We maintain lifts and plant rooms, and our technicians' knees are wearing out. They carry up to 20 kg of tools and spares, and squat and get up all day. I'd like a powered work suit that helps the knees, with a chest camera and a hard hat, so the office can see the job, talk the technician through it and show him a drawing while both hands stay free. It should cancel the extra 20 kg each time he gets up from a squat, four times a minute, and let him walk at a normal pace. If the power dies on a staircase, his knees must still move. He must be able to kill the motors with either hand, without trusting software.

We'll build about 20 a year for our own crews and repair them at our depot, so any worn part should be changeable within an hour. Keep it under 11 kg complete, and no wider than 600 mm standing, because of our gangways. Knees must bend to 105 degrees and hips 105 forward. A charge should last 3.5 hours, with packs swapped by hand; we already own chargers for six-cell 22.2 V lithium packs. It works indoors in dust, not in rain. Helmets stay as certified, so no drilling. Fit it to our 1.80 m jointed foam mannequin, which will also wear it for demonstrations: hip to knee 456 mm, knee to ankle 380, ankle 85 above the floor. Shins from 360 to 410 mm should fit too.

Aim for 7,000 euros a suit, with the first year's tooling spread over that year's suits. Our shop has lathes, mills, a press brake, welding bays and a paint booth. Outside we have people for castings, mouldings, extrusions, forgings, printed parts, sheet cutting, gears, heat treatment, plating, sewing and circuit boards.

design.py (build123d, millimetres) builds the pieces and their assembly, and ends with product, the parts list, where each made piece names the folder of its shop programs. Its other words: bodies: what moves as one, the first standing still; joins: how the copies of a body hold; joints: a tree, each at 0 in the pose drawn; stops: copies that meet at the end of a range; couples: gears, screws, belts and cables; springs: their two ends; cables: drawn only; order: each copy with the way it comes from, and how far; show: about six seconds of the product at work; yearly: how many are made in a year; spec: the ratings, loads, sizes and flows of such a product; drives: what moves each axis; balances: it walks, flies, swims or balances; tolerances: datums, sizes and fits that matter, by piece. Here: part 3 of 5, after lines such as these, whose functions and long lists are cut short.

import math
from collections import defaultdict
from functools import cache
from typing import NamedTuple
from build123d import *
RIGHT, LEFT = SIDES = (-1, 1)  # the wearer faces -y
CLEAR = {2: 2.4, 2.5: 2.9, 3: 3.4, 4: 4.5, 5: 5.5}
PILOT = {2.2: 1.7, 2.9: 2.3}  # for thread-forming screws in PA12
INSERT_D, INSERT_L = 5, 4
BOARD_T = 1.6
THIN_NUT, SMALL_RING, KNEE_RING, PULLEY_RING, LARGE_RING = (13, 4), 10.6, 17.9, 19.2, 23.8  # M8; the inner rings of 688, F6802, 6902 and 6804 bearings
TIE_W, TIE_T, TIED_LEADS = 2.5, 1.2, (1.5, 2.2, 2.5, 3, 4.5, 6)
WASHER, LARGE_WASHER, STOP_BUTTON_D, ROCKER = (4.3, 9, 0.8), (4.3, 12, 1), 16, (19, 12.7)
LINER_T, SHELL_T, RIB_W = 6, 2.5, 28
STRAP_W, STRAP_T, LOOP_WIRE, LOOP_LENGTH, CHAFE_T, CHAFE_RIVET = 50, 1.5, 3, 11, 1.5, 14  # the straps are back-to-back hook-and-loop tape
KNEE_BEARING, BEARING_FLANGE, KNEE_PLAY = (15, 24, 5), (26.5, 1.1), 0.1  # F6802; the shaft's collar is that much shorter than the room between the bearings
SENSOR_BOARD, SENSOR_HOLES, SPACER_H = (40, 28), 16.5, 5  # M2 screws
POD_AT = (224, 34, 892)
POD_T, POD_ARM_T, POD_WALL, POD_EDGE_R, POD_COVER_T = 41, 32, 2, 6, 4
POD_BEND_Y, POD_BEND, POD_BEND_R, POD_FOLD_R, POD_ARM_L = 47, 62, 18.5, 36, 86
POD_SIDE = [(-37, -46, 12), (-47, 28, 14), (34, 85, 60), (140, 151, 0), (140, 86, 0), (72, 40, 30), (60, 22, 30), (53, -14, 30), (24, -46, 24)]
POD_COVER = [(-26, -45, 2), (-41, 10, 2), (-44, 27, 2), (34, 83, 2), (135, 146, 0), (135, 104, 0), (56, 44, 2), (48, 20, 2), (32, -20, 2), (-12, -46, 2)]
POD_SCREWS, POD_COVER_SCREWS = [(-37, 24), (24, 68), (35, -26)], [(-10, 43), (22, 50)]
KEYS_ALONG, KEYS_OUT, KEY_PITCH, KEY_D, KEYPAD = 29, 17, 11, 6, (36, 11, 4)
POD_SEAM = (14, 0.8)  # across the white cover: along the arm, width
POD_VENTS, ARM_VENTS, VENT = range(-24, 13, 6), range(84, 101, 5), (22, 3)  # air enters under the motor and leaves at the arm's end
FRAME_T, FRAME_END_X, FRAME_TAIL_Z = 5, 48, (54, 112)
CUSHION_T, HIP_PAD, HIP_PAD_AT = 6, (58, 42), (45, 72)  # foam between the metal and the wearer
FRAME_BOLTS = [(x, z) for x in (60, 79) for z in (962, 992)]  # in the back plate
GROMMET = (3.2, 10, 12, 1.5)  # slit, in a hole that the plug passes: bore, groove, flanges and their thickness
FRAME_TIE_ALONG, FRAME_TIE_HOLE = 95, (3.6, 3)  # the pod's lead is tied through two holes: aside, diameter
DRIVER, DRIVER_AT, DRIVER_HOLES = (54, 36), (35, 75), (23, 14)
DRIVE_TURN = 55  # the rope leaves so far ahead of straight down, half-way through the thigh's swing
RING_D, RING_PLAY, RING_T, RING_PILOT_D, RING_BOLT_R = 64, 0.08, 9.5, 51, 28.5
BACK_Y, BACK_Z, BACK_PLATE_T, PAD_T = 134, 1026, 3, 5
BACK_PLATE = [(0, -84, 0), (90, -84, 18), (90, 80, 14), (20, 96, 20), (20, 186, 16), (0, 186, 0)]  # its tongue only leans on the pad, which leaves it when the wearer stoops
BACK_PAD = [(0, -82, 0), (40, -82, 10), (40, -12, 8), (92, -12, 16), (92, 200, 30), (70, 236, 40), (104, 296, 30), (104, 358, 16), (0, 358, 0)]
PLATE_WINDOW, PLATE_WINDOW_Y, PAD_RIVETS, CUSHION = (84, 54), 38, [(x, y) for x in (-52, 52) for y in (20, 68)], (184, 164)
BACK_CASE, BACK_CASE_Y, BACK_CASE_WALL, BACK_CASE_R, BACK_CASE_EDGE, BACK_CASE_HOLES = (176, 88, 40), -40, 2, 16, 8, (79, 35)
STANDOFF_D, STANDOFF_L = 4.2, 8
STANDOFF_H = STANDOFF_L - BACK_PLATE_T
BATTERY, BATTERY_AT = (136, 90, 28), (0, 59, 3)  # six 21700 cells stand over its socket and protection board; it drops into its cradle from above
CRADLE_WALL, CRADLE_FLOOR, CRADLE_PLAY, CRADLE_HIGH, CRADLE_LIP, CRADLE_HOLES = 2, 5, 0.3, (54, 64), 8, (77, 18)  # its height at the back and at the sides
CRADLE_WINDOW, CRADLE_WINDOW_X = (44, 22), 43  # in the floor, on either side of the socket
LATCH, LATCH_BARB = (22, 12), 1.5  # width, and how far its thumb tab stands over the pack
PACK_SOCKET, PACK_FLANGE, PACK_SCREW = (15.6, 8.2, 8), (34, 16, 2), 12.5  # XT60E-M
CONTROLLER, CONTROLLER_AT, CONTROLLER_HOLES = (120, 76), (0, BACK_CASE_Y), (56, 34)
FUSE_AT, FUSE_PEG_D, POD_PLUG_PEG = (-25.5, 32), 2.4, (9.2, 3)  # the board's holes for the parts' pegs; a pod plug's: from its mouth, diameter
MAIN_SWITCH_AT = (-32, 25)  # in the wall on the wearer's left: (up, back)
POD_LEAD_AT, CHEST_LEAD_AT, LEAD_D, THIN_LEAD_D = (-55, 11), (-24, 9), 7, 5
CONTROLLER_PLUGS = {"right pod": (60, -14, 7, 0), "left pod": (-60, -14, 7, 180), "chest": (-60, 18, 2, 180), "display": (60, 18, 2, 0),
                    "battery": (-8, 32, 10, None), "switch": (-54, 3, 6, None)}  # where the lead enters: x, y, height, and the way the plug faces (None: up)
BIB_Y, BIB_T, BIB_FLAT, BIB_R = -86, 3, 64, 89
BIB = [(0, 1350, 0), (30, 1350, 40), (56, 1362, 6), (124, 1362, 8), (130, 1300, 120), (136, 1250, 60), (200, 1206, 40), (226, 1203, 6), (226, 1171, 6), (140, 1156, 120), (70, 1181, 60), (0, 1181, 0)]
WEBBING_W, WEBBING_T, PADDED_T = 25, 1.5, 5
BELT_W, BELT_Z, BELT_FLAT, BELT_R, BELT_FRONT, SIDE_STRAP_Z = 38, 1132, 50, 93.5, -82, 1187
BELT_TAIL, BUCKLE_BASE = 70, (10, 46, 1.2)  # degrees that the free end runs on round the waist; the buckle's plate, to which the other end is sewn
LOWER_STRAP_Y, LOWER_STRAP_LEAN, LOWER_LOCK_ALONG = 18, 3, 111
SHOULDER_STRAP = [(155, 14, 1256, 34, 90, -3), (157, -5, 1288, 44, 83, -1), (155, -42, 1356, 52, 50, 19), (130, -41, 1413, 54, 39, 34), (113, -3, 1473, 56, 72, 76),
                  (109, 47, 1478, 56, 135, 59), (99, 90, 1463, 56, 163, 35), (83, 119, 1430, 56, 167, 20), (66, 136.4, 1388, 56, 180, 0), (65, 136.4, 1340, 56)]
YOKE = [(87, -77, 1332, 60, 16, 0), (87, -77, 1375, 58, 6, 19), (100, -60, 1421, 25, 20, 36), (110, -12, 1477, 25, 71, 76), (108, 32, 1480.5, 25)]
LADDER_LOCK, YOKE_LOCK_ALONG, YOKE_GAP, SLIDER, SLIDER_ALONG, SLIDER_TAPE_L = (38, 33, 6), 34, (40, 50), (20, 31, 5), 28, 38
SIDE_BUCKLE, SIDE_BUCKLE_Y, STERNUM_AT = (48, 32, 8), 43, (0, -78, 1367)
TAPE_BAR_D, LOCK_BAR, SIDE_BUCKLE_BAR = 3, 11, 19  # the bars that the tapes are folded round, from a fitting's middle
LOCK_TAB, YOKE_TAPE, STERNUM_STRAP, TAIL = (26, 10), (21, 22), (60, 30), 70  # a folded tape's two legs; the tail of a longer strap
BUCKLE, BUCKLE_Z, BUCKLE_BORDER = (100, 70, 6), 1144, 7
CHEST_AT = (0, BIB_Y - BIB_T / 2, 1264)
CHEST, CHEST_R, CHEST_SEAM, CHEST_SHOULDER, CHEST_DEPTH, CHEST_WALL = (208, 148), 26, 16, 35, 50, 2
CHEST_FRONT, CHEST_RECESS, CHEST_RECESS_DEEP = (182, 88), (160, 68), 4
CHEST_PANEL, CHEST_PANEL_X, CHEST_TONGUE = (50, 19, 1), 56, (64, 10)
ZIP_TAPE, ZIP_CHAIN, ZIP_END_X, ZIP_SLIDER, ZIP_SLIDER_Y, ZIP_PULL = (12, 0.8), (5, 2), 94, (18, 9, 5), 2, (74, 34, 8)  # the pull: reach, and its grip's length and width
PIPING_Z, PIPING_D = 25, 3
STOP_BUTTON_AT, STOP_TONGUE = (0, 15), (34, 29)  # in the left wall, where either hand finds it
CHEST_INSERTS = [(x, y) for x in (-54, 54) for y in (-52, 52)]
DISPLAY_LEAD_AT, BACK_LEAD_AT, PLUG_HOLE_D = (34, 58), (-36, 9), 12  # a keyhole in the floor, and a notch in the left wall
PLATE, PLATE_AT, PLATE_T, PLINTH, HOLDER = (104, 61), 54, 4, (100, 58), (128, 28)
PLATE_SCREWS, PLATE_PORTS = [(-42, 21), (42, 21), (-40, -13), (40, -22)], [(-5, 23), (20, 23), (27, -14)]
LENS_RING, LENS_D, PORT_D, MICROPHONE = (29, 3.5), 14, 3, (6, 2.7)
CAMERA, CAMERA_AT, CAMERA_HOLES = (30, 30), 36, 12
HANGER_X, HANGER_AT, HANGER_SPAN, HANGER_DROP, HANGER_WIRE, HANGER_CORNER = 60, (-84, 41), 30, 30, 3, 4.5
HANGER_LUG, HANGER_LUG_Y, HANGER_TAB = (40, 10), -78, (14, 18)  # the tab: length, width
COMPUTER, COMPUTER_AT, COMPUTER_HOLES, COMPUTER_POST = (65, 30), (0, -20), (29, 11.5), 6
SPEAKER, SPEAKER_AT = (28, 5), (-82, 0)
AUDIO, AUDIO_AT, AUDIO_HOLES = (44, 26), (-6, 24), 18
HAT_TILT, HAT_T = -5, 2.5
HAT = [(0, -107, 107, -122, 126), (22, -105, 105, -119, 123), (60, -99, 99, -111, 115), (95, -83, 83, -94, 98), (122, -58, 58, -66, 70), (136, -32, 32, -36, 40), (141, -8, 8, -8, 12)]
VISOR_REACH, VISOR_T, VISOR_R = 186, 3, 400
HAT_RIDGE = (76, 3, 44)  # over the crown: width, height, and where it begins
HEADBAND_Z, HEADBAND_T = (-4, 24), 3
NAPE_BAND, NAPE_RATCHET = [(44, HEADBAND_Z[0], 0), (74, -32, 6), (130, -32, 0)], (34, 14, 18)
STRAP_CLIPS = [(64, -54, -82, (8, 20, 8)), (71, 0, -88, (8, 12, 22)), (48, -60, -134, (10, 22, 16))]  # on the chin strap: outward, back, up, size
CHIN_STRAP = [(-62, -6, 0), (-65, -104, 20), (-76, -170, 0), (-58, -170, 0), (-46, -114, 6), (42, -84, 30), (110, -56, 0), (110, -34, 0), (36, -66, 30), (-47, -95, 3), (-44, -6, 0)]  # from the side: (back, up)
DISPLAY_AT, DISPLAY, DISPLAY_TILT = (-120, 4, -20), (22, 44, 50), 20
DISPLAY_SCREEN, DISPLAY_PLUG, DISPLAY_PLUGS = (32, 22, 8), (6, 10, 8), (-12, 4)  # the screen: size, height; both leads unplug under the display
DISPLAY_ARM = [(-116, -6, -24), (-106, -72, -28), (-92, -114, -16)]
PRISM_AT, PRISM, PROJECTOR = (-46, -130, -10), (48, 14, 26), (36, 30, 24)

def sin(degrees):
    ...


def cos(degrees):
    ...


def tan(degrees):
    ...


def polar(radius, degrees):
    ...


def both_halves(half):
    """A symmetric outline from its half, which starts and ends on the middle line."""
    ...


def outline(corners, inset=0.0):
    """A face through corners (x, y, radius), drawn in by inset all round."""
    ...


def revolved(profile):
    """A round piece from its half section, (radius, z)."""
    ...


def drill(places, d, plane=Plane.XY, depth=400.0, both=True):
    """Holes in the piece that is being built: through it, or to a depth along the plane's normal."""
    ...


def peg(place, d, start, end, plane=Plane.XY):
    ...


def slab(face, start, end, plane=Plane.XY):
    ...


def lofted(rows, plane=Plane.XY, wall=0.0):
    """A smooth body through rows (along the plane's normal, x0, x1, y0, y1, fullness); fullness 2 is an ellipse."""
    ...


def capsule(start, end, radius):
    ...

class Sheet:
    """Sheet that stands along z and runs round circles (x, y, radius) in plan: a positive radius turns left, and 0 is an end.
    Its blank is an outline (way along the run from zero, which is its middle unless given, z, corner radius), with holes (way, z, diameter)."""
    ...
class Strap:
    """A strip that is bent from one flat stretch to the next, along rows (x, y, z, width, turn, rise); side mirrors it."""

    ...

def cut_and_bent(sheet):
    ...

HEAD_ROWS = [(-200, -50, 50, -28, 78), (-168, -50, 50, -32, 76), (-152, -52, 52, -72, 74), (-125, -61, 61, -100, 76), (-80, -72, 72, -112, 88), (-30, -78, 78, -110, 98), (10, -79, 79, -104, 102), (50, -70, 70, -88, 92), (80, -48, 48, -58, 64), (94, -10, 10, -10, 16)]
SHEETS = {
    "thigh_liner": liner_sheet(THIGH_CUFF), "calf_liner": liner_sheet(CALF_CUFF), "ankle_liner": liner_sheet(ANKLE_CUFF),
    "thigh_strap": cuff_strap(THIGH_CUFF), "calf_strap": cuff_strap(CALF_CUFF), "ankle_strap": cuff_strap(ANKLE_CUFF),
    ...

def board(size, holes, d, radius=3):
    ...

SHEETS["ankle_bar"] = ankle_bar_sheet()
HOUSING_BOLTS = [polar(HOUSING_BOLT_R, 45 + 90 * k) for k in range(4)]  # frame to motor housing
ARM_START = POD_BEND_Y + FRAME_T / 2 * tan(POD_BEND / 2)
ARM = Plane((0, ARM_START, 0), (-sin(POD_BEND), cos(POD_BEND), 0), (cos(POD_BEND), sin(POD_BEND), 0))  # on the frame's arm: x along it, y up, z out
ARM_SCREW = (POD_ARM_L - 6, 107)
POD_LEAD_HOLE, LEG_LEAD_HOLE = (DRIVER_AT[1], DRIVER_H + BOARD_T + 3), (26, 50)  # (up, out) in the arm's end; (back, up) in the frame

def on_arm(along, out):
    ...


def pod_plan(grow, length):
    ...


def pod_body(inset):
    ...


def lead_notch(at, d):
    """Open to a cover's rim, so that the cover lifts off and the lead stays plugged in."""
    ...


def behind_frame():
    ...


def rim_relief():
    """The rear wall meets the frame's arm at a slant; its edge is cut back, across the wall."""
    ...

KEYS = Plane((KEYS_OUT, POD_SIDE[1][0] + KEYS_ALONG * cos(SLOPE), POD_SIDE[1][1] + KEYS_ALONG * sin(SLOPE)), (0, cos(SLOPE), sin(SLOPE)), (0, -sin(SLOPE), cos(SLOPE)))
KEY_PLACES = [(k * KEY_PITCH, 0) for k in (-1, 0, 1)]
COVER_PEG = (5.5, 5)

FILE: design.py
@cache
def make_left_pod_housing():
    with BuildPart() as housing:
        add(pod_body(0))
        add(pod_body(POD_WALL), mode=Mode.SUBTRACT)
        with BuildPart():
            for at in POD_SCREWS:
                add(peg(at, 7, 0, POD_T - 1, Plane.YZ))
            add(peg(ARM_SCREW, 7, 0, POD_ARM_T - 1, ARM))
            for at in POD_COVER_SCREWS:
                add(peg(at, COVER_PEG[0] + 3.4, POD_T - COVER_PEG[1] - 2, POD_T - 1, Plane.YZ))
            add(pod_body(POD_WALL / 2), mode=Mode.INTERSECT)
        add(behind_frame(), mode=Mode.SUBTRACT)
        add(rim_relief(), mode=Mode.SUBTRACT)
        drill(POD_SCREWS, PILOT[2.9], Plane.YZ, 10, both=False)
        drill([ARM_SCREW], PILOT[2.9], ARM, 10, both=False)
        drill(POD_COVER_SCREWS, COVER_PEG[0] + 0.4, Plane.YZ.offset(POD_T - COVER_PEG[1]), 10, both=False)
        drill(POD_COVER_SCREWS, 2.6, Plane.YZ.offset(POD_T - 10), 10, both=False)
        drill([(0, -SENSOR_HOLES), (0, SENSOR_HOLES)], 6, Plane.YZ.offset(POD_T - 5), 10, both=False)  # over the sensor board's screws
        add(ARM * slab(lead_notch(POD_LEAD_HOLE, LEAD_D), POD_ARM_L - 6, POD_ARM_L + 2, Plane.YZ), mode=Mode.SUBTRACT)
        for y in POD_VENTS:
            add(slab(rounded(VENT, VENT[1] / 2, (POD_T / 2 - 2, y)), POD_SIDE[0][1] - 1, POD_SIDE[0][1] + POD_WALL + 1), mode=Mode.SUBTRACT)
        for z in ARM_VENTS:
            add(ARM * slab(rounded((VENT[1], VENT[0] / 2), VENT[1] / 2, (z, POD_ARM_T / 2)), POD_ARM_L - POD_WALL - 0.4, POD_ARM_L + 1, Plane.YZ), mode=Mode.SUBTRACT)
        drill(KEY_PLACES, KEY_D + 0.6, KEYS, 4)
        for at in KEY_PLACES:
            add(KEYS * Pos(*at, -0.8) * Solid.make_cone(KEY_D / 2 + 0.3, KEY_D / 2 + 2, 1), mode=Mode.SUBTRACT)
    return housing.part


def make_right_pod_housing():
    return mirror(make_left_pod_housing(), Plane.YZ)


@cache
def make_left_pod_cover():
    with BuildPart() as cover:
        add(slab(pod_plan(POD_COVER_T, POD_ARM_L + 40), -80, 170))
        add(slab(pod_plan(0, POD_ARM_L + 60), -80, 170), mode=Mode.SUBTRACT)
        add(slab(outline(POD_COVER), -80, 60, Plane.YZ), mode=Mode.INTERSECT)
        add(slab(outline([(POD_ARM_L - 6, -100, 0), (200, -100, 0), (200, 200, 0), (POD_ARM_L - 6, 200, 0)]), -40, 80, ARM), mode=Mode.SUBTRACT)
        add(slab(rounded((POD_SEAM[1], 400), 0, (POD_SEAM[0], 0)), 0, 80, ARM) - slab(pod_plan(POD_COVER_T - POD_SEAM[1], POD_ARM_L + 40), -80, 170), mode=Mode.SUBTRACT)
        for at in POD_COVER_SCREWS:
            add(peg(at, COVER_PEG[0], POD_T - COVER_PEG[1], POD_T + 1, Plane.YZ))
        drill(POD_COVER_SCREWS, PILOT[2.2], Plane.YZ, POD_T + POD_COVER_T - 1, both=False)
    return cover.part


def make_right_pod_cover():
    return mirror(make_left_pod_cover(), Plane.YZ)


DRIVER_SCREWS = [(DRIVER_AT[0] + a * DRIVER_HOLES[0], DRIVER_AT[1] + b * DRIVER_HOLES[1]) for a in (-1, 1) for b in (-1, 1)]


def frame_sheet(side):
    """The pod's inner wall; it carries the drive and runs on round the hip to the back plate."""
    x, tail_y, first = -FRAME_T / 2, BACK_Y - FRAME_T / 2 - POD_AT[1], POD_BEND_R * tan(POD_BEND / 2)
    tail_x, second = x - (tail_y - POD_BEND_Y) * tan(POD_BEND), POD_BEND_R * tan(45 - POD_BEND / 2)
    run = [(x, -60, 0), (x - POD_BEND_R, POD_BEND_Y - first, POD_BEND_R), (tail_x - second, tail_y - POD_BEND_R, POD_BEND_R), (FRAME_END_X - POD_AT[0] - 5, tail_y, 0)]
    end = Sheet(run, FRAME_T, (0, 1)).length - 65
    arm = lambda along: POD_BEND_Y - 2 * first + math.radians(POD_BEND) * POD_BEND_R - FRAME_T / 2 * tan(POD_BEND / 2) + along
    way = lambda y: y if y < POD_BEND_Y else arm((y - ARM_START) / cos(POD_BEND))
    top, tip = POD_SIDE[2][1] + (on_arm(POD_ARM_L, 0)[1] - POD_SIDE[2][0]) * (POD_SIDE[3][1] - POD_SIDE[2][1]) / (POD_SIDE[3][0] - POD_SIDE[2][0]), arm(POD_ARM_L)
    blank = [*POD_SIDE[:2], (*POD_SIDE[2][:2], 10), (way(POD_BEND_Y + 1), POD_SIDE[2][1] + 9, 10), (tip, top, 10), (tip + 20, FRAME_TAIL_Z[1], 20), (end, FRAME_TAIL_Z[1], 8), (end, FRAME_TAIL_Z[0], 8), (tip + 20, FRAME_TAIL_Z[0], 20), (tip, FRAME_TAIL_Z[0] - 6, 20),
             *((way(y), z, r) for y, z, r in POD_SIDE[5:])]
    holes = [(0, 0, RING_PILOT_D + 0.3), *((*polar(RING_BOLT_R, 45 * k - DRIVE_TURN), CLEAR[3]) for k in range(8)), *((y, z, CLEAR[3]) for y, z in HOUSING_BOLTS + POD_SCREWS), (*LEG_LEAD_HOLE, GROMMET[1]),
             *((arm(FRAME_TIE_ALONG), POD_LEAD_HOLE[0] + way * FRAME_TIE_HOLE[0], FRAME_TIE_HOLE[1]) for way in (-1, 1)),
             (arm(ARM_SCREW[0]), ARM_SCREW[1], CLEAR[3]), *((arm(a), z, STANDOFF_D) for a, z in DRIVER_SCREWS), *((end + FRAME_END_X - x, z - POD_AT[2], 4) for x, z in FRAME_BOLTS)]
    return Sheet([(side * x, y, side * r) for x, y, r in run], FRAME_T, blank, 60, holes)


SHEETS["left_drive_frame"], SHEETS["right_drive_frame"] = frame_sheet(LEFT), frame_sheet(RIGHT)


def make_left_drive_frame():
    return cut_and_bent(SHEETS["left_drive_frame"])


def make_right_drive_frame():
    return cut_and_bent(SHEETS["right_drive_frame"])


def make_motor_driver():
    """A bought servo driver: board, six transistors, capacitors, controller and keyed sockets."""
    with BuildPart() as driver:
        add(board(DRIVER, [(a * DRIVER_HOLES[0], b * DRIVER_HOLES[1]) for a in (-1, 1) for b in (-1, 1)], 3.2))
        with BuildSketch(Plane.XY.offset(BOARD_T)):
            with Locations((-8, 0)), GridLocations(7, 7, 2, 3):
                Rectangle(6, 5)
            with Locations((6, 0)):
                Rectangle(7, 7)
        extrude(amount=1)
        with BuildSketch(Plane.XY.offset(BOARD_T)):
            with Locations((-22, 0)):
                Rectangle(6, 16)  # phases, MR30
            with Locations((-11, 14.5)):
                Rectangle(12, 4)  # encoder, JST GH, 7 ways
            with Locations((2, 14.5), (12, 14.5)):
                Rectangle(8.3, 4)  # CAN with 5 V for the leg, and keys, JST GH, 4 ways
            with Locations((-13, -14.5)):
                Rectangle(5.8, 4)  # thermistor, JST GH, 2 ways
            with Locations((5, -12), (13, -12)):
                Circle(3.2)
        extrude(amount=6)
        add(slab(rounded((6, 15), 0, (22, 0)), BOARD_T, BOARD_T + 5))  # supply and CAN, XT30 (2+2)
    return driver.part


def make_hip_pad():
    with BuildPart() as pad:
        with BuildSketch():
            RectangleRounded(*HIP_PAD, 8)
        extrude(amount=CUSHION_T)
    return pad.part


def make_keypad():
    with BuildPart() as pad:
        with BuildSketch():
            RectangleRounded(*KEYPAD[:2], 2)
        extrude(amount=-KEYPAD[2])
        with BuildSketch():
            with Locations(*KEY_PLACES):
                Circle(KEY_D / 2)
        extrude(amount=POD_WALL + 0.6)
        fillet(pad.edges().group_by(Axis.Z)[-1], 1)
    return pad.part


# ---------------------------------------------------------------- back unit
def corners_of(centre, half):
    return [(centre[0] + a * half[0], centre[1] + b * half[1]) for a in (-1, 1) for b in (-1, 1)]


def rounded(size, radius, at=(0, 0)):
    return outline([(at[0] + a * size[0] / 2, at[1] + b * size[1] / 2, radius) for a, b in ((-1, -1), (1, -1), (1, 1), (-1, 1))])


PLATE_BOLTS = [(side * x, z - BACK_Z) for side in SIDES for x, z in FRAME_BOLTS]
CONTROLLER_SCREWS = corners_of(CONTROLLER_AT, CONTROLLER_HOLES)
BACK_CASE_SCREWS = corners_of((0, BACK_CASE_Y), BACK_CASE_HOLES)
BATTERY_FOOT, BATTERY_TOP = BATTERY_AT[1] - BATTERY[1] / 2, BATTERY_AT[1] + BATTERY[1] / 2
CRADLE_SCREWS = corners_of((0, BATTERY_FOOT + CRADLE_HIGH[1] / 2), CRADLE_HOLES)
STANDOFFS = CONTROLLER_SCREWS + CRADLE_SCREWS + BACK_CASE_SCREWS
CASE_SIDE = Plane((-BACK_CASE[0] / 2, 0, 0), (0, -1, 0), (-1, 0, 0))  # the wall on the wearer's left
SOCKET_SEAT = Plane((0, BATTERY_FOOT - CRADLE_FLOOR, BATTERY_AT[2] + BATTERY[2] / 2), (1, 0, 0), (0, 1, 0))  # under the cradle's floor, z up
PACK_SCREWS = [(-PACK_SCREW, 0), (PACK_SCREW, 0)]


def on_case_side(at):
    return CASE_SIDE.location * Pos(-at[0], at[1], 0)


def make_back_plate():
    with BuildPart() as plate:
        with BuildSketch():
            add(outline(both_halves(BACK_PLATE)))
            with Locations((0, PLATE_WINDOW_Y)):
                RectangleRounded(*PLATE_WINDOW, 10, mode=Mode.SUBTRACT)
        extrude(amount=BACK_PLATE_T)
        drill(PLATE_BOLTS, CLEAR[4])
        drill(STANDOFFS, STANDOFF_D)
        drill(PAD_RIVETS, 4.1)
    return plate.part


def make_back_pad():
    with BuildPart() as pad:
        with BuildSketch():
            add(outline(both_halves(BACK_PAD)))
        extrude(amount=PAD_T)
        drill(PAD_RIVETS, 4.1)
    return pad.part


def make_back_cushion():
    """Covers the pad and the frames' ends, below the belt, with holes round the rivets."""
    with BuildPart() as cushion:
        with BuildSketch():
            RectangleRounded(*CUSHION, 14)
        extrude(amount=CUSHION_T)
        drill(PAD_RIVETS, LARGE_WASHER[1] + 1)
    return cushion.part


def make_back_case():
    def body(inset):
        block = slab(rounded([s - 2 * inset for s in BACK_CASE[:2]], BACK_CASE_R - inset, (0, BACK_CASE_Y)), 0, BACK_CASE[2] - inset)
        return block.fillet(BACK_CASE_EDGE - inset, block.edges().group_by(Axis.Z)[-1])

    with BuildPart() as case:
        add(body(0))
        add(body(BACK_CASE_WALL), mode=Mode.SUBTRACT)
        with BuildPart():
            for at in BACK_CASE_SCREWS:
                add(peg(at, 11, STANDOFF_H, BACK_CASE[2]))
            add(body(BACK_CASE_WALL / 2), mode=Mode.INTERSECT)
        drill(BACK_CASE_SCREWS, 7, Plane.XY.offset(STANDOFF_H + 2), 50, both=False)
        drill(BACK_CASE_SCREWS, CLEAR[3])
        add(slab(rounded((PACK_SOCKET[0] + 2, 8), 0, (0, BACK_CASE_Y + BACK_CASE[1] / 2)), 0, SOCKET_SEAT.origin.Z + PACK_SOCKET[1] / 2 + 1), mode=Mode.SUBTRACT)  # the pack's socket looks in
        add(on_case_side(MAIN_SWITCH_AT) * slab(rounded((ROCKER[0] + 0.2, ROCKER[1] + 0.2), 0), -BACK_CASE_WALL - 0.5, 1), mode=Mode.SUBTRACT)
        for at, d in ((POD_LEAD_AT, LEAD_D), (CHEST_LEAD_AT, THIN_LEAD_D)):
            add(slab(lead_notch(at, d), -BACK_CASE[0], BACK_CASE[0], Plane.YZ), mode=Mode.SUBTRACT)
        with BuildSketch(Plane.XZ.offset(BACK_CASE[1] / 2 - BACK_CASE_Y)):  # vents, underneath
            with Locations((0, 18)), GridLocations(9, 0, 9, 1):
                SlotOverall(20, 3, rotation=90)
        extrude(amount=-BACK_CASE_WALL - 1, mode=Mode.SUBTRACT)
    return case.part


def make_battery():
    """A hard-cased pack, with an XT60 socket in its foot."""
    with BuildPart() as battery:
        with Locations(BATTERY_AT):
            Box(*BATTERY, align=(Align.CENTER, Align.CENTER, Align.MIN))
        fillet(battery.edges().filter_by(Axis.Y), 3)
        add(slab(rounded([s + 0.2 for s in PACK_SOCKET[:2]], 1), 0, CRADLE_FLOOR + PACK_SOCKET[2] + 0.5, SOCKET_SEAT), mode=Mode.SUBTRACT)
    return battery.part


def make_battery_cradle():
    """A pocket that is open to the top. A tongue in its back hooks over the pack, and a thumb bends it away."""
    half, foot, back = BATTERY[0] / 2 + CRADLE_PLAY, BATTERY_FOOT - CRADLE_FLOOR, BATTERY_AT[2] + BATTERY[2] + CRADLE_PLAY
    span = lambda x, low, high, r=0: rounded((2 * x, high - low), r, (0, (low + high) / 2))
    barb, tip = BATTERY_TOP + CRADLE_PLAY, BATTERY_TOP + LATCH[1]
    with BuildPart() as cradle:
        add(slab(span(half + CRADLE_WALL, foot, BATTERY_FOOT + CRADLE_HIGH[1], 2), CRADLE_PLAY, back + CRADLE_WALL))
        add(slab(span(CRADLE_HOLES[0] + 5, BATTERY_FOOT + 8, BATTERY_FOOT + CRADLE_HIGH[1] - 8, 5), STANDOFF_H, STANDOFF_H + 3))
        add(slab(span(half, BATTERY_FOOT, tip), BATTERY_AT[2], back), mode=Mode.SUBTRACT)
        add(slab(span(half - CRADLE_LIP, BATTERY_FOOT, tip), 0, back), mode=Mode.SUBTRACT)
        add(slab(span(half - CRADLE_LIP, BATTERY_FOOT + CRADLE_HIGH[0], tip + 10, 6), 0, back + CRADLE_WALL), mode=Mode.SUBTRACT)
        tongue = [(BATTERY_FOOT, back), (barb, back), (barb, back - CRADLE_PLAY - LATCH_BARB), (barb + 1, back - CRADLE_PLAY - LATCH_BARB), (barb + 5, back), (tip, back), (tip, back + CRADLE_WALL), (BATTERY_FOOT, back + CRADLE_WALL)]
        add(slab(outline([(y, z, 0) for y, z in tongue]), -LATCH[0] / 2, LATCH[0] / 2, Plane.YZ))
        add(slab(rounded([s + 2 * CRADLE_PLAY for s in PACK_SOCKET[:2]], 1), 0, CRADLE_FLOOR, SOCKET_SEAT), mode=Mode.SUBTRACT)
        for side in SIDES:
            add(slab(rounded(CRADLE_WINDOW, 4, (side * CRADLE_WINDOW_X, 0)), 0, CRADLE_FLOOR, SOCKET_SEAT), mode=Mode.SUBTRACT)
        drill(PACK_SCREWS, PILOT[2.2], SOCKET_SEAT, CRADLE_FLOOR, both=False)
        drill(CRADLE_SCREWS, CLEAR[3])
    return cradle.part


def make_pack_socket():
    with BuildPart() as socket:
        add(slab(rounded(PACK_FLANGE[:2], 3), -PACK_FLANGE[2], 0))
        add(slab(rounded(PACK_SOCKET[:2], 1), -PACK_SOCKET[2], CRADLE_FLOOR + PACK_SOCKET[2]))
        add(slab(rounded([s - 1.6 for s in PACK_SOCKET[:2]], 0.5), CRADLE_FLOOR, CRADLE_FLOOR + PACK_SOCKET[2]), mode=Mode.SUBTRACT)
        for x in (-3.6, 3.6):
            add(peg((x, 0), 3.5, CRADLE_FLOOR, CRADLE_FLOOR + PACK_SOCKET[2] - 1))
        drill(PACK_SCREWS, 2.6)
    return socket.part


def make_controller_board():
    with BuildPart() as controller:
        add(board(CONTROLLER, corners_of((0, 0), CONTROLLER_HOLES), 3.2))
        drill([FUSE_AT], FUSE_PEG_D)
        drill([(way * (CONTROLLER[0] / 2 - POD_PLUG_PEG[0]), CONTROLLER_PLUGS["right pod"][1]) for way in (-1, 1)], POD_PLUG_PEG[1])
    return controller.part


# ---------------------------------------------------------------- harness
PAD_FRONT = BACK_Y - PAD_T - WEBBING_T / 2  # the middle of webbing that is sewn to the pad
BIB_SIDE, BIB_CENTRE = BIB_FLAT + BIB_R, BIB_Y + BIB_R
SIDE_STRAP_X, SIDE_STRAP_R, FOLD_R = BIB_SIDE + (BIB_T + WEBBING_T) / 2, 60, (TAPE_BAR_D + WEBBING_T) / 2
BELT_X = BELT_FLAT + BELT_R

SHEETS["vest_bib"] = Sheet([(-BIB_SIDE, 40, 0), (-BIB_FLAT, BIB_CENTRE, BIB_R), (BIB_FLAT, BIB_CENTRE, BIB_R), (BIB_SIDE, 40, 0)], BIB_T, both_halves(BIB),
                           holes=[(x, CHEST_AT[2] + y, d) for (x, y), d in (*((at, CLEAR[4]) for at in CHEST_INSERTS), (DISPLAY_LEAD_AT, PLUG_HOLE_D))])


def folded_tape(under, over):
    """A tape folded round a bar on the z axis; both legs run along x."""
    return Sheet([(under, -FOLD_R, 0), (0, 0, -FOLD_R), (over, FOLD_R, 0)], WEBBING_T, (-WEBBING_W / 2, WEBBING_W / 2))


def hanger_tab_sheet():
    """An eye round the ring's wire; its legs are sewn together."""
    (length, width), leg, r = HANGER_TAB, WEBBING_T / 2 + 0.02, 3
    return Sheet([(length, -leg, 0), (5, -leg - r, r), (0, 0, -FOLD_R), (5, leg + r, r), (length, leg, 0)], WEBBING_T, (-width / 2, width / 2))


def side_strap_sheet():
    """From its tail, round the buckle's bar and the wearer's side to the pad."""
    centre, outer = (SIDE_STRAP_X - SIDE_STRAP_R, PAD_FRONT - SIDE_STRAP_R), SIDE_STRAP_R + 2 * FOLD_R
    tail = Vector(centre) + Vector(polar(outer, 60)) + Vector(polar(TAIL / 3, 150))
    return Sheet([(tail.X, tail.Y, 0), (*centre, -outer), (SIDE_STRAP_X + FOLD_R, SIDE_BUCKLE_Y + SIDE_BUCKLE_BAR, -FOLD_R), (*centre, SIDE_STRAP_R), (30, PAD_FRONT, 0)], WEBBING_T, (-WEBBING_W / 2, WEBBING_W / 2))


def belt_sheet():
    """From the end that is sewn behind the buckle, round the waist, through the buckle and on over itself."""
    outer, front, back = BELT_R + WEBBING_T + BUCKLE_BASE[2], BELT_FRONT + BELT_R, PAD_FRONT - BELT_R
    tail = Vector(BELT_FLAT, front) + Vector(polar(outer, BELT_TAIL - 90)) + Vector(polar(5, BELT_TAIL))
    return Sheet([(BUCKLE_BASE[0], BELT_FRONT, 0), (BELT_FLAT, front, BELT_R), (BELT_FLAT, back, BELT_R), (-BELT_FLAT, back, BELT_R), (-BELT_FLAT, front + BELT_R - outer, BELT_R), (BELT_FLAT, front, outer), (tail.X, tail.Y, 0)],
                 WEBBING_T, (-BELT_W / 2, BELT_W / 2))


def on_yoke(along):
    """A row so far along the yoke's narrow stretch."""
    start, end = Vector(YOKE[2][:3]), Vector(YOKE[3][:3])
    return (*(start + (end - start).normalized() * along), *YOKE[2][3:])


SHEETS |= {"side_strap": side_strap_sheet(), "waist_belt": belt_sheet(), "lock_tab": folded_tape(*LOCK_TAB), "yoke_tape": folded_tape(*YOKE_TAPE), "sternum_strap": folded_tape(*STERNUM_STRAP),
           "hanger_tab": hanger_tab_sheet(),
           "lower_strap": Sheet([(LOWER_LOCK_ALONG - LOCK_BAR, -FOLD_R, 0), (0, 0, -FOLD_R), (4, FOLD_R + 5, 5), (18, 6, -8), (TAIL, 16, 0)], WEBBING_T, (-WEBBING_W / 2, WEBBING_W / 2))}  # its tail hangs outside the vest
STRAPS = {f"{name}_{kind}": Strap(rows, thickness, radius, side) for name, side in (("left", LEFT), ("right", RIGHT)) for kind, rows, thickness, radius in (
    ("shoulder_strap", SHOULDER_STRAP, PADDED_T, 12), ("vest_yoke", [*YOKE[:3], on_yoke(YOKE_GAP[0])], BIB_T, 8), ("yoke_top", [on_yoke(YOKE_GAP[1]), *YOKE[3:]], BIB_T, 8))}


def lower_strap_place(side):
    """It rises from the outside of the belt, with x along it."""
    return Plane((side * (BELT_X + WEBBING_T / 2), LOWER_STRAP_Y, BELT_Z - 14), (side * sin(LOWER_STRAP_LEAN), 0, cos(LOWER_STRAP_LEAN)), (side * cos(LOWER_STRAP_LEAN), 0, -sin(LOWER_STRAP_LEAN))).location


def make_vest_bib():
    return cut_and_bent(SHEETS["vest_bib"])


def make_side_strap():
    return cut_and_bent(SHEETS["side_strap"])


def make_waist_belt():
    return cut_and_bent(SHEETS["waist_belt"])


def make_left_shoulder_strap():
    return cut_and_bent(STRAPS["left_shoulder_strap"])


def make_right_shoulder_strap():
    return cut_and_bent(STRAPS["right_shoulder_strap"])


def make_left_vest_yoke():
    return cut_and_bent(STRAPS["left_vest_yoke"])


def make_right_vest_yoke():
    return cut_and_bent(STRAPS["right_vest_yoke"])


def make_left_yoke_top():
    return cut_and_bent(STRAPS["left_yoke_top"])


def make_right_yoke_top():
    return cut_and_bent(STRAPS["right_yoke_top"])


def make_lock_tab():
    return cut_and_bent(SHEETS["lock_tab"])


def make_yoke_tape():
    return cut_and_bent(SHEETS["yoke_tape"])


def make_sternum_strap():
    return cut_and_bent(SHEETS["sternum_strap"])


def webbing(length):
    with BuildPart() as strap:
        with BuildSketch():
            add(rounded((length, WEBBING_W), 2, (length / 2, 0)))
        extrude(amount=WEBBING_T)
    return strap.part


def make_lower_strap():
    return cut_and_bent(SHEETS["lower_strap"])


def make_slider_tape():
    return webbing(SLIDER_TAPE_L)


def strap_fitting(size, rails, windows):
    """A moulded frame whose bars press on 25 mm webbing; z = 0 is the webbing's face."""
    with BuildPart() as fitting:
        add(slab(rounded(size[:2], 5), -rails, size[2] - 1))
        fillet(fitting.edges().group_by(Axis.Z)[-1], 1.5)
        add(slab(rounded((size[0] + 2, WEBBING_W + 0.2), 0), -rails, 0), mode=Mode.SUBTRACT)
        for x in windows:
            add(slab(rounded((5, WEBBING_W + 1), 1, (x, 0)), -rails, size[2]), mode=Mode.SUBTRACT)
    return fitting.part


def threaded_fitting(size, middle, bar):
    """Two rails and a middle block, with a round bar at each end for a tape's fold; z = 0 is the face of the tape's lower leg."""
    with BuildPart() as fitting:
        add(slab(rounded(size[:2], 5), -WEBBING_T, size[2] - WEBBING_T))
        fillet(fitting.edges().group_by(Axis.Z)[-1], 1.5)
        for way in (-1, 1):
            add(slab(rounded((size[0], WEBBING_W + 0.4), 0, (way * (middle + size[0]) / 2, 0)), -WEBBING_T, size[2]), mode=Mode.SUBTRACT)
            add(peg((way * bar, TAPE_BAR_D / 2), TAPE_BAR_D, -WEBBING_W / 2 - 1, WEBBING_W / 2 + 1, Plane.XZ))
    return fitting.part


def make_ladder_lock():
    with BuildPart() as lock:
        add(threaded_fitting(LADDER_LOCK, 12, LOCK_BAR))
        add(slab(rounded((5, WEBBING_W), 1), -WEBBING_T, LADDER_LOCK[2]), mode=Mode.SUBTRACT)
    return lock.part


def buckle_prongs(play):
    with BuildPart(mode=Mode.PRIVATE) as prongs:
        with BuildSketch(Plane.XY.offset(0.5 - play)):
            with Locations((1, 0)), GridLocations(0, SIDE_BUCKLE[1] - 4, 1, 2):
                Rectangle(18 + 2 * play, 4 + 2 * play)
            with Locations((2, 0)):
                Rectangle(16 + 2 * play, 4 + 2 * play)
        extrude(amount=4 + 2 * play)
    return prongs.part


def make_buckle_socket():
    with BuildPart() as socket:
        add(threaded_fitting(SIDE_BUCKLE, 28, SIDE_BUCKLE_BAR))
        split(bisect_by=Plane.YZ.offset(8), keep=Keep.BOTTOM)
        add(buckle_prongs(0.1), mode=Mode.SUBTRACT)
        drill([(-2, way * (SIDE_BUCKLE[1] / 2 + 2)) for way in (-1, 1)], 12)  # for the fingers
    return socket.part


def make_buckle_plug():
    with BuildPart() as plug:
        add(threaded_fitting(SIDE_BUCKLE, 28, SIDE_BUCKLE_BAR))
        split(bisect_by=Plane.YZ.offset(8), keep=Keep.TOP)
        add(buckle_prongs(0))
    return plug.part


def make_strap_slider():
    return strap_fitting(SLIDER, WEBBING_T, (-4, 4))


def make_belt_buckle():
    with BuildPart() as buckle:
        add(slab(rounded(BUCKLE[:2], 4), -WEBBING_T, BUCKLE[2]))
        add(slab(rounded((BUCKLE_BASE[1] - BUCKLE_BASE[0], BELT_W + 6), 2, (sum(BUCKLE_BASE[:2]) / 2, BELT_Z - BUCKLE_Z)), -WEBBING_T - BUCKLE_BASE[2], -WEBBING_T))
        add(slab(rounded((BUCKLE[0] + 2, BELT_W + 0.4), 0, (0, BELT_Z - BUCKLE_Z)), -WEBBING_T, 0), mode=Mode.SUBTRACT)
        add(slab(rounded([s - 2 * BUCKLE_BORDER for s in BUCKLE[:2]], 2), BUCKLE[2] - 2, BUCKLE[2]), mode=Mode.SUBTRACT)
        chamfer(buckle.edges().group_by(Axis.Z)[-1], 1.2)
    return buckle.part


# ---------------------------------------------------------------- chest unit
CHEST_LIP, PLINTH_TOP = 3, PLATE_AT - MICROPHONE[1] - 0.3
COMPUTER_SCREWS = corners_of(COMPUTER_AT, COMPUTER_HOLES)
AUDIO_SCREWS = [(AUDIO_AT[0] + way * AUDIO_HOLES, AUDIO_AT[1]) for way in (-1, 1)]
STOP_SEAT = Plane((CHEST[0] / 2, *STOP_BUTTON_AT), (0, 1, 0), (1, 0, 0))
CAMERA_SCREWS = [(-CAMERA_HOLES, -CAMERA_HOLES), (CAMERA_HOLES, CAMERA_HOLES)]


def chest_rim(inset):
    return rounded([s - 2 * inset for s in CHEST], CHEST_R - inset)


def make_chest_base():
    def body(inset):
        block = slab(chest_rim(inset), inset, CHEST_SEAM)
        return block.fillet(5 - inset, block.edges().group_by(Axis.Z)[0])

    with BuildPart() as base:
        add(body(0))
        add(slab(rounded((CHEST_WALL, STOP_TONGUE[0]), 0, ((CHEST[0] - CHEST_WALL) / 2, STOP_BUTTON_AT[0])), CHEST_SEAM - 1, STOP_TONGUE[1]))
        add(body(CHEST_WALL), mode=Mode.SUBTRACT)
        for at in CHEST_INSERTS:
            add(peg(at, 10, 1, INSERT_L + 3))
        for at in COMPUTER_SCREWS + AUDIO_SCREWS:
            add(peg(at, 6, 1, CHEST_WALL + COMPUTER_POST))
        add(peg(SPEAKER_AT, SPEAKER[0] + 4, 1, CHEST_WALL + 2))
        drill([SPEAKER_AT], SPEAKER[0] + 0.4, Plane.XY.offset(CHEST_WALL), 5, both=False)
        drill([SPEAKER_AT, *((SPEAKER_AT[0] + x, SPEAKER_AT[1] + y) for x, y in (polar(7, 60 * k) for k in range(6)))], 3)
        drill(CHEST_INSERTS, INSERT_D)
        drill(COMPUTER_SCREWS + AUDIO_SCREWS, PILOT[2.2])
        drill([(0, 0)], STOP_BUTTON_D + 0.2, STOP_SEAT, CHEST_WALL + 0.5)
        drill([(DISPLAY_LEAD_AT[0] - PLUG_HOLE_D, DISPLAY_LEAD_AT[1])], PLUG_HOLE_D)
        add(slab(rounded((PLUG_HOLE_D, 2.6), 1.3, (DISPLAY_LEAD_AT[0] + 1.3 - PLUG_HOLE_D / 2, DISPLAY_LEAD_AT[1])), 0, CHEST_WALL), mode=Mode.SUBTRACT)
        add(slab(rounded((THIN_LEAD_D, CHEST_SEAM), THIN_LEAD_D / 2, (BACK_LEAD_AT[0], BACK_LEAD_AT[1] + (CHEST_SEAM - THIN_LEAD_D) / 2)), CHEST[0] / 2 - 4, CHEST[0] / 2 + 1, Plane.YZ), mode=Mode.SUBTRACT)
        with BuildSketch(Plane.XZ.offset(CHEST[1] / 2)):  # vents, underneath
            with Locations((0, 7)), GridLocations(16, 0, 6, 1):
                SlotOverall(12, 3)
        extrude(amount=-CHEST_WALL - 1, mode=Mode.SUBTRACT)
    return base.part


def make_chest_lid():
    def body(inset):
        rims = [Pos(0, 0, z) * chest_rim(inset).outer_wire() for z in (CHEST_SEAM, CHEST_SHOULDER - inset / 2)]
        return Solid.make_loft([*rims, Pos(0, 0, CHEST_DEPTH - inset * 1.3) * rounded([s - 2 * inset for s in CHEST_FRONT], 10 - inset).outer_wire()], ruled=True)

    floor, rise, run = CHEST_DEPTH - CHEST_RECESS_DEEP, CHEST_DEPTH - CHEST_SHOULDER, (CHEST[1] - CHEST_FRONT[1]) / 2
    brow = Plane((0, CHEST_FRONT[1] / 2 + run / 2, CHEST_DEPTH - rise / 2), (1, 0, 0), (0, rise, run))
    trapezoid = lambda wide, high, x, y: outline([(x - wide / 2 + 4, y - high / 2, 1), (x + wide / 2 - 4, y - high / 2, 1), (x + wide / 2, y + high / 2, 1), (x - wide / 2, y + high / 2, 1)])
    with BuildPart() as lid:
        add(slab(chest_rim(-PIPING_D / 2), PIPING_Z - PIPING_D / 2, PIPING_Z + PIPING_D / 2))
        fillet(lid.edges().filter_by(Plane.XY), PIPING_D / 2 - 0.1)  # the piping
        add(body(0))
        add(slab(trapezoid(*CHEST_TONGUE, 0, 1 - (CHEST_FRONT[1] + CHEST_TONGUE[1]) / 2), CHEST_SHOULDER, CHEST_DEPTH))
        for side in SIDES:
            add(slab(rounded((HANGER_LUG[0] + 14, 12), 2, (side * HANGER_X, -62)), CHEST_SHOULDER - 2, HANGER_AT[1] + HANGER_LUG[1] / 2))
            add(slab(rounded((HANGER_LUG[0], 18), 2, (side * HANGER_X, HANGER_LUG_Y + 9)), HANGER_AT[1] - HANGER_LUG[1] / 2, HANGER_AT[1] + HANGER_LUG[1] / 2 - 0.4))
        add(body(CHEST_WALL + 0.2), mode=Mode.SUBTRACT)
        add(slab(rounded([s + 2 * CHEST_WALL for s in CHEST_RECESS], 7), floor - CHEST_WALL, CHEST_DEPTH - 1))
        add(Solid.make_loft([Pos(0, 0, z) * rounded([s - 2 * inset for s in CHEST_RECESS], 6 - inset).outer_wire() for z, inset in ((floor, 3), (CHEST_DEPTH, 0))], ruled=True), mode=Mode.SUBTRACT)
        for side in SIDES:
            add(slab(trapezoid(*CHEST_PANEL[:2], side * CHEST_PANEL_X, 0), -CHEST_PANEL[2], 2, brow), mode=Mode.SUBTRACT)
        add(slab(rounded(PLINTH, 2), floor - 1, PLATE_AT))
        add(slab(rounded(HOLDER, 3), floor - 1, PLATE_AT - 1))
        add(slab(rounded([s - 2 * CHEST_WALL for s in PLINTH], 1), floor - 4, PLINTH_TOP), mode=Mode.SUBTRACT)
        add(slab(chest_rim(CHEST_WALL), CHEST_SEAM + 0.5, CHEST_SEAM + 3) - slab(chest_rim(CHEST_WALL + 1.8), 0, CHEST_DEPTH))
        add(slab(chest_rim(CHEST_WALL + 0.3), CHEST_SEAM - CHEST_LIP, CHEST_SEAM + 1) - slab(chest_rim(CHEST_WALL + 1.8), 0, CHEST_DEPTH))  # the lip that finds the base
        add(slab(rounded((12, STOP_TONGUE[0] + 0.6), 0, (CHEST[0] / 2, STOP_BUTTON_AT[0])), 0, STOP_TONGUE[1] + 0.3), mode=Mode.SUBTRACT)
        for at in PLATE_SCREWS:
            add(peg(at, 6, PLATE_AT - 8, PLATE_AT - 1))
        for at in CAMERA_SCREWS:
            add(peg(at, 5.5, CAMERA_AT + BOARD_T, PLATE_AT - 1))
        drill(PLATE_SCREWS, PILOT[2.2], Plane.XY.offset(PLATE_AT), 9)
        drill(CAMERA_SCREWS, PILOT[2.2], Plane.XY.offset(CAMERA_AT), 9)
        drill(PLATE_PORTS, MICROPHONE[0] + 0.2, Plane.XY.offset(PLATE_AT), 4)
        drill([(0, 0)], LENS_D + 1)
        for side in SIDES:  # a pocket for each ring's tab
            add(slab(rounded((HANGER_TAB[1] + 0.6, HANGER_TAB[0]), 0, (side * HANGER_X, HANGER_AT[0] + HANGER_TAB[0] / 2)), HANGER_AT[1] - WEBBING_T - 0.1, HANGER_AT[1] + WEBBING_T + 0.1), mode=Mode.SUBTRACT)
    return lid.part


def make_chest_zip():
    """Its tapes are bonded on base and lid. It runs round three sides, and its two ends act as the lid's hinge."""
    with BuildPart() as zip_fastener:
        for wide, thick in (ZIP_TAPE, ZIP_CHAIN):
            add(slab(chest_rim(-thick), CHEST_SEAM - wide / 2, CHEST_SEAM + wide / 2))
        add(slab(chest_rim(-ZIP_CHAIN[1] - 1) - chest_rim(0.5 - ZIP_CHAIN[1]), CHEST_SEAM - 0.3, CHEST_SEAM + 0.3), mode=Mode.SUBTRACT)  # between the two rows of teeth
        add(slab(chest_rim(0), 0, CHEST_DEPTH), mode=Mode.SUBTRACT)
        split(bisect_by=Plane.YZ.offset(ZIP_END_X), keep=Keep.BOTTOM)
    return zip_fastener.part


def make_zip_slider():
    """With its cord and grip hanging down; z = 0 is the tapes' face."""
    reach, grip, wide = ZIP_PULL
    with BuildPart() as slider:
        add(slab(rounded(ZIP_SLIDER[:2], 3), 0, ZIP_SLIDER[2]))
        fillet(slider.edges().group_by(Axis.Z)[-1], 1.5)
        add(slab(rounded((2 * ZIP_SLIDER[0], ZIP_CHAIN[0]), 0), 0, ZIP_CHAIN[1] - ZIP_TAPE[1]), mode=Mode.SUBTRACT)
        add(peg((0, ZIP_SLIDER[2] - 0.5), 2.5, -3, reach - grip + 2, Plane.YZ))
        add(slab(rounded((grip, wide), 3, (reach - grip / 2, 0)), ZIP_SLIDER[2] - 2.5, ZIP_SLIDER[2] + 1.5))
    return slider.part


def make_audio_board():
    with BuildPart() as audio:
        add(board(AUDIO, [(-AUDIO_HOLES, 0), (AUDIO_HOLES, 0)], 2.6))
        with BuildSketch(Plane.XY.offset(BOARD_T)):
            with GridLocations(12, 0, 2, 1):
                Rectangle(5, 5)
        extrude(amount=1)
        with BuildSketch(Plane.XY.offset(BOARD_T)):
            with Locations((0, 10), (-10, -10), (10, -10)):
                Rectangle(12, 4)  # microphones, speaker and I2S, JST GH
        extrude(amount=4)
    return audio.part


def make_camera_plate():
    with BuildPart() as plate:
        with BuildSketch():
            RectangleRounded(*PLATE, 1.5)
        extrude(amount=PLATE_T)
        drill(PLATE_SCREWS, CLEAR[2])
        drill(PLATE_PORTS, PORT_D)
        drill([(0, 0)], LENS_D + 4)
    return plate.part


def lens_ring_profile():
    bore, spigot, outer = LENS_D / 2 + 0.2, LENS_D / 2 + 1.85, LENS_RING[0] / 2
    return [(bore, 0.5 - PLATE_T), (spigot - 0.3, 0.5 - PLATE_T), (spigot, 0.8 - PLATE_T), (spigot, 0), (outer, 0), (outer, LENS_RING[1] - 1), (outer - 1, LENS_RING[1]), (bore + 2.5, LENS_RING[1]), (bore, 1)]


def make_lens_ring():
    return revolved(lens_ring_profile())


def make_camera():
    """Board camera with an M12 x 0.5 lens."""
    reach = PLATE_AT + PLATE_T - CAMERA_AT
    with BuildPart() as camera:
        add(board(CAMERA, corners_of((0, 0), (CAMERA_HOLES, CAMERA_HOLES)), 2.4, 2))
        add(slab(rounded((16, 16), 1), BOARD_T, 6))
        add(revolved([(0, 6), (6, 6), (6, reach - 5), (LENS_D / 2, reach - 5), (LENS_D / 2, reach), (LENS_D / 2 - 1.5, reach), (3, reach + 1), (0, reach + 1.3)]))
        add(slab(rounded((9, 4), 0, (0, -12)), -4, 0))  # USB socket, JST GH
    return camera.part


def make_microphone():
    with BuildPart() as capsule_can:
        Cylinder(MICROPHONE[0] / 2, MICROPHONE[1], align=(Align.CENTER, Align.CENTER, Align.MAX))
        fillet(capsule_can.edges().group_by(Axis.Z)[-1], 0.25)
        drill([(0, 0)], 0.8, Plane.XY, 0.5)
    return capsule_can.part


def make_speaker():
    r, deep = SPEAKER[0] / 2, SPEAKER[1]
    return revolved([(0, 1), (5, 2), (r - 2, 0.6), (r - 2, 0), (r, 0), (r, 1.1), (r - 2.3, 1.1), (r - 2.6, 3.1), (6.75, 3.1), (6.75, deep), (0, deep)])


def make_computer():
    """Single-board computer with its heat sink and sockets."""
    with BuildPart() as computer:
        add(board(COMPUTER, corners_of((0, 0), COMPUTER_HOLES), 2.75))
        add(slab(rounded((20, 18), 0), BOARD_T, BOARD_T + 3))
        with BuildSketch(Plane.XY.offset(BOARD_T + 3)):
            with GridLocations(3.8, 0, 6, 1):
                Rectangle(1, 18)
        extrude(amount=7)
        with BuildSketch(Plane.XY.offset(BOARD_T)):
            with Locations((-18, -12), (18, -12), (-18, 12), (18, 12)):
                Rectangle(10, 5)
        extrude(amount=4)
    return computer.part


HANGER_R, HANGER_GAP = HANGER_SPAN / 2, 0.5


def make_hanger():
    """A D ring. Its ends meet inside its tab, in which it swings."""
    low, corner = HANGER_R - HANGER_DROP, HANGER_CORNER
    with BuildPart() as hanger:
        with BuildLine() as path:
            FilletPolyline((-HANGER_GAP / 2, 0), (-HANGER_R, 0), (-HANGER_R, low), radius=corner)
            ThreePointArc((-HANGER_R, low), (0, -HANGER_DROP), (HANGER_R, low))
            FilletPolyline((HANGER_R, low), (HANGER_R, 0), (HANGER_GAP / 2, 0), radius=corner)
        with BuildSketch(Plane.YZ.offset(-HANGER_GAP / 2)):
            Circle(HANGER_WIRE / 2)
        sweep(path=path.line)
    return hanger.part


def make_hanger_tab():
    return cut_and_bent(SHEETS["hanger_tab"])


# ---------------------------------------------------------------- hard hat and display
@cache
def hat_dome(wall=0.0):
    return lofted([(z - (wall if z else wall / 2), *rest) for z, *rest in HAT], wall=wall)


def make_hat_shell():
    with BuildPart() as shell:
        add(hat_dome(-HAT_RIDGE[1]))
        add(slab(rounded((HAT_RIDGE[0], 400), 20, (0, HAT_RIDGE[2] + 200)), -200, 200, Plane.XZ), mode=Mode.INTERSECT)
        add(hat_dome())
        add(hat_dome(HAT_T), mode=Mode.SUBTRACT)
    return shell.part


def make_hat_visor():
    crown = Pos(0, -100, 14 - VISOR_R) * Rot(90, 0, 0)
    with BuildPart() as visor:
        with BuildSketch(Plane.XY.offset(-20)):
            with Locations((0, -40)):
                Ellipse(HAT[0][2] + 3, VISOR_REACH - 40)
            Ellipse(HAT[0][2] - 6, -HAT[0][3] - 8, mode=Mode.SUBTRACT)
            with Locations((0, 70)):
                Rectangle(300, 200, mode=Mode.SUBTRACT)
        extrude(amount=40)
        add(crown * Solid.make_sphere(VISOR_R), mode=Mode.INTERSECT)
        add(crown * Solid.make_sphere(VISOR_R - VISOR_T), mode=Mode.SUBTRACT)
        add(hat_dome(), mode=Mode.SUBTRACT)
    return visor.part


def round_head(thickness, side_view):
    """A band that lies on the head, cut to an outline in side view."""
    with BuildPart() as band:
        add(Pos(0, 0, -thickness / 2) * lofted(HEAD_ROWS, wall=-thickness))
        add(slab(outline(side_view), -120, 120, Plane.YZ), mode=Mode.INTERSECT)
        add(lofted(HEAD_ROWS, wall=0.2), mode=Mode.SUBTRACT)
    return band.part


def make_hat_headband():
    with BuildPart() as band:
        low, high = HEADBAND_Z
        add(round_head(HEADBAND_T, [(-130, low, 0), *NAPE_BAND, (130, high, 0), (-130, high, 0)]))
        add(slab(rounded(NAPE_RATCHET[::2], 6, (0, NAPE_BAND[1][1] + NAPE_RATCHET[2] / 2 + 1)), -HEAD_ROWS[5][4] - NAPE_RATCHET[1], 0, Plane.XZ) - lofted(HEAD_ROWS, wall=-1))
        with BuildPart():  # four hangers up to the shell
            with Locations((0, 0, HEADBAND_Z[1] - 4)), PolarLocations(104, 4, 45):
                Box(40, 16, 4)
            add(Rot(HAT_TILT, 0, 0) * hat_dome(HAT_T), mode=Mode.INTERSECT)
            add(lofted(HEAD_ROWS, wall=-1), mode=Mode.SUBTRACT)
    return band.part


def make_hat_chin_strap():
    with BuildPart() as strap:
        add(round_head(WEBBING_T + 0.5, [(y, min(z, HEADBAND_Z[0]), r) for y, z, r in CHIN_STRAP]))
        with BuildPart():
            for x, y, z, size in STRAP_CLIPS:
                with Locations((-x, y, z), (x, y, z)):
                    Box(*size)
            add(lofted(HEAD_ROWS, wall=-0.5), mode=Mode.SUBTRACT)
    return strap.part


def make_display_body():
    """The display's electronics, clipped to the hat's rim, and the jointed arm that carries the projector."""
    with BuildPart() as body:
        with Locations(Pos(DISPLAY_AT) * Rot(DISPLAY_TILT, 0, 0)):
            Box(*DISPLAY)
        chamfer(body.edges(), 2.5)
        with Locations(Pos(DISPLAY_AT) * Rot(DISPLAY_TILT, 0, 0)):
            with Locations((-DISPLAY[0] / 2, 0, DISPLAY_SCREEN[2])):
                Box(2, *DISPLAY_SCREEN[:2], mode=Mode.SUBTRACT)
            with Locations(*((0, y, -DISPLAY[2] / 2) for y in DISPLAY_PLUGS)):
                Box(*DISPLAY_PLUG, align=(Align.CENTER, Align.CENTER, Align.MAX))
        for start, end in zip(DISPLAY_ARM, DISPLAY_ARM[1:]):
            add(capsule(start, end, 3))
        with Locations(DISPLAY_ARM[1]):
            Box(12, 14, 14)  # the arm's friction joint
        with Locations((PRISM_AT[0] - (PRISM[0] + PROJECTOR[0]) / 2, PRISM_AT[1] + (PROJECTOR[1] - PRISM[1]) / 2, PRISM_AT[2] - 2)):
            Box(*PROJECTOR)
        add(Rot(HAT_TILT, 0, 0) * slab(rounded((14, 26), 1, (-HAT[0][2] - 1, DISPLAY_AT[1])), -5, 10))  # the clip
        add(Rot(HAT_TILT, 0, 0) * hat_dome(), mode=Mode.SUBTRACT)
    return body.part


def make_display_prism():
    with BuildPart() as prism:
        with Locations(PRISM_AT):
            Box(*PRISM)
        chamfer(prism.edges().filter_by(Axis.X), 1)
    return prism.part


# ---------------------------------------------------------------- standard parts
BUTTON_HEADS = {3: (5.7, 1.65, 2), 4: (7.6, 2.2, 2.5)}  # ISO 7380: diameter, height, key
CAP_HEADS = {2: (3.8, 2, 1.5), 3: (5.5, 3, 2.5)}  # ISO 4762
PAN_HEADS = {2.2: (4.2, 1.83), 2.9: (5.5, 2.41)}


def with_socket(body, key, top):
    with BuildPart() as screw:
        add(body)
        with BuildSketch(Plane.XY.offset(top)):
            RegularPolygon(key / 2, 6, major_radius=False)
        extrude(amount=-key / 2, mode=Mode.SUBTRACT)
    return screw.part


def button_screw(d, length):
    head, high, key = BUTTON_HEADS[d]
    with BuildPart() as screw:
        with BuildSketch(Plane.XZ):
            with BuildLine():
                Polyline((key * 0.7, high), (0, high), (0, -length), (d / 2, -length), (d / 2, 0), (head / 2, 0), (head / 2, 0.3))
                RadiusArc((head / 2, 0.3), (key * 0.7, high), -head / 2)
            make_face()
        revolve(axis=Axis.Z)
    return with_socket(screw.part, key, high)


def cap_screw(d, length):
    head, high, key = CAP_HEADS[d]
    return with_socket(revolved([(0, -length), (d / 2, -length), (d / 2, 0), (head / 2, 0), (head / 2, high), (0, high)]), key, high)


def countersunk_screw(d, length):
    return with_socket(revolved([(0, -length), (d / 2, -length), (d / 2, -0.62 * d), (1.12 * d, 0), (0, 0)]), 2, 0)


def set_screw(d, length):
    return with_socket(revolved([(0, -length), (0.38 * d, -length), (d / 2, 0.12 * d - length), (d / 2, 0), (0, 0)]), d / 2, 0)


def tapping_screw(d, length):
    head, high = PAN_HEADS[d]
    return revolved([(0, -length), (0.1 * d, -length), (d / 2, 0.8 * d - length), (d / 2, 0), (head / 2, 0), (head / 2, high / 2), (head / 3, high), (0, high)])


def sleeve(bore, outside, start, end):
    return revolved([(bore / 2, start), (outside / 2, start), (outside / 2, end), (bore / 2, end)])


def make_grommet():
    bore, groove, flange, lip = GROMMET[0] / 2, GROMMET[1] / 2, GROMMET[2] / 2, GROMMET[3]
    half = [(bore, lip), (flange - 0.6, lip), (flange, lip - 0.6), (flange, 0), (groove, 0)]
    return revolved([*half, *((r, -FRAME_T - z) for r, z in half[::-1])])


def cable_tie(d):
    return sleeve(d - 0.1, d + 2 * TIE_T, 0, TIE_W)  # drawn tight round a lead, and without its head


def make_frame_tie():
    """A cable tie round the pod's lead and through the frame; its head is left out."""
    top, half = POD_LEAD_HOLE[1], FRAME_TIE_HOLE[0] - TIE_T / 2
    loop = [(-half, -FRAME_T, 0), (half, -FRAME_T, 0), (half, top + half, half), (-half, top + half, half)]
    with BuildPart() as tie:
        with BuildSketch(Plane.YZ):
            add(outline(loop, -TIE_T))
            add(outline(loop), mode=Mode.SUBTRACT)
        extrude(amount=TIE_W / 2, both=True)
    return tie.part


def make_rivet(grip=SHELL_T + CHAFE_T):
    dome = [(3.5, 0), (3.1, 1.2), (1.9, 2.1), (0, 2.4)]
    return revolved([(2, 0), *dome, *((r, -grip - z) for r, z in dome[::-1]), (2, -grip)])


def hexagon_nut(d, flats, high):
    with BuildPart() as nut:
        with BuildSketch():
            RegularPolygon(flats / 2, 6, major_radius=False)
            Circle(d / 2, mode=Mode.SUBTRACT)
        extrude(amount=high)
    return nut.part


def inner_ring(size, shoulder):
    return sleeve(size[0], shoulder, 0, size[2])


def outer_ring(size, shoulder):
    """With the balls and seals, which fill the room down to the inner ring."""
    return sleeve(shoulder + 0.1, size[1], 0, size[2])


def make_flanged_outer_ring():
    bore, outside, flange = KNEE_RING / 2 + 0.05, KNEE_BEARING[1] / 2, BEARING_FLANGE[0] / 2
    return revolved([(bore, 0), (flange, 0), (flange, BEARING_FLANGE[1]), (outside, BEARING_FLANGE[1]), (outside, KNEE_BEARING[2]), (bore, KNEE_BEARING[2])])


NEEDLE_BEARING_BORE = 4  # shaft diameter, inside the needles
NEEDLE_BEARING_OD = 8  # outside diameter, once pressed in
NEEDLE_BEARING_L = 8  # width
NEEDLE_BEARING_NEEDLE = 1.5  # needle diameter
NEEDLE_BEARING_N = 8  # needles
NEEDLE_BEARING_WALL = 0.5  # cup wall


def make_needle_bearing_cup():
    with BuildPart() as cup:
        Cylinder(NEEDLE_BEARING_OD / 2, NEEDLE_BEARING_L)
        fillet(cup.edges().filter_by(GeomType.CIRCLE), 0.8 * NEEDLE_BEARING_WALL)  # drawn and rolled over
        Cylinder(NEEDLE_BEARING_OD / 2 - NEEDLE_BEARING_WALL, NEEDLE_BEARING_L - 2 * NEEDLE_BEARING_WALL, mode=Mode.SUBTRACT)
        Cylinder(NEEDLE_BEARING_BORE / 2 + 0.2 * NEEDLE_BEARING_NEEDLE, NEEDLE_BEARING_L, mode=Mode.SUBTRACT)  # the lips keep the cage in
    return Pos(0, 0, NEEDLE_BEARING_L / 2) * cup.part
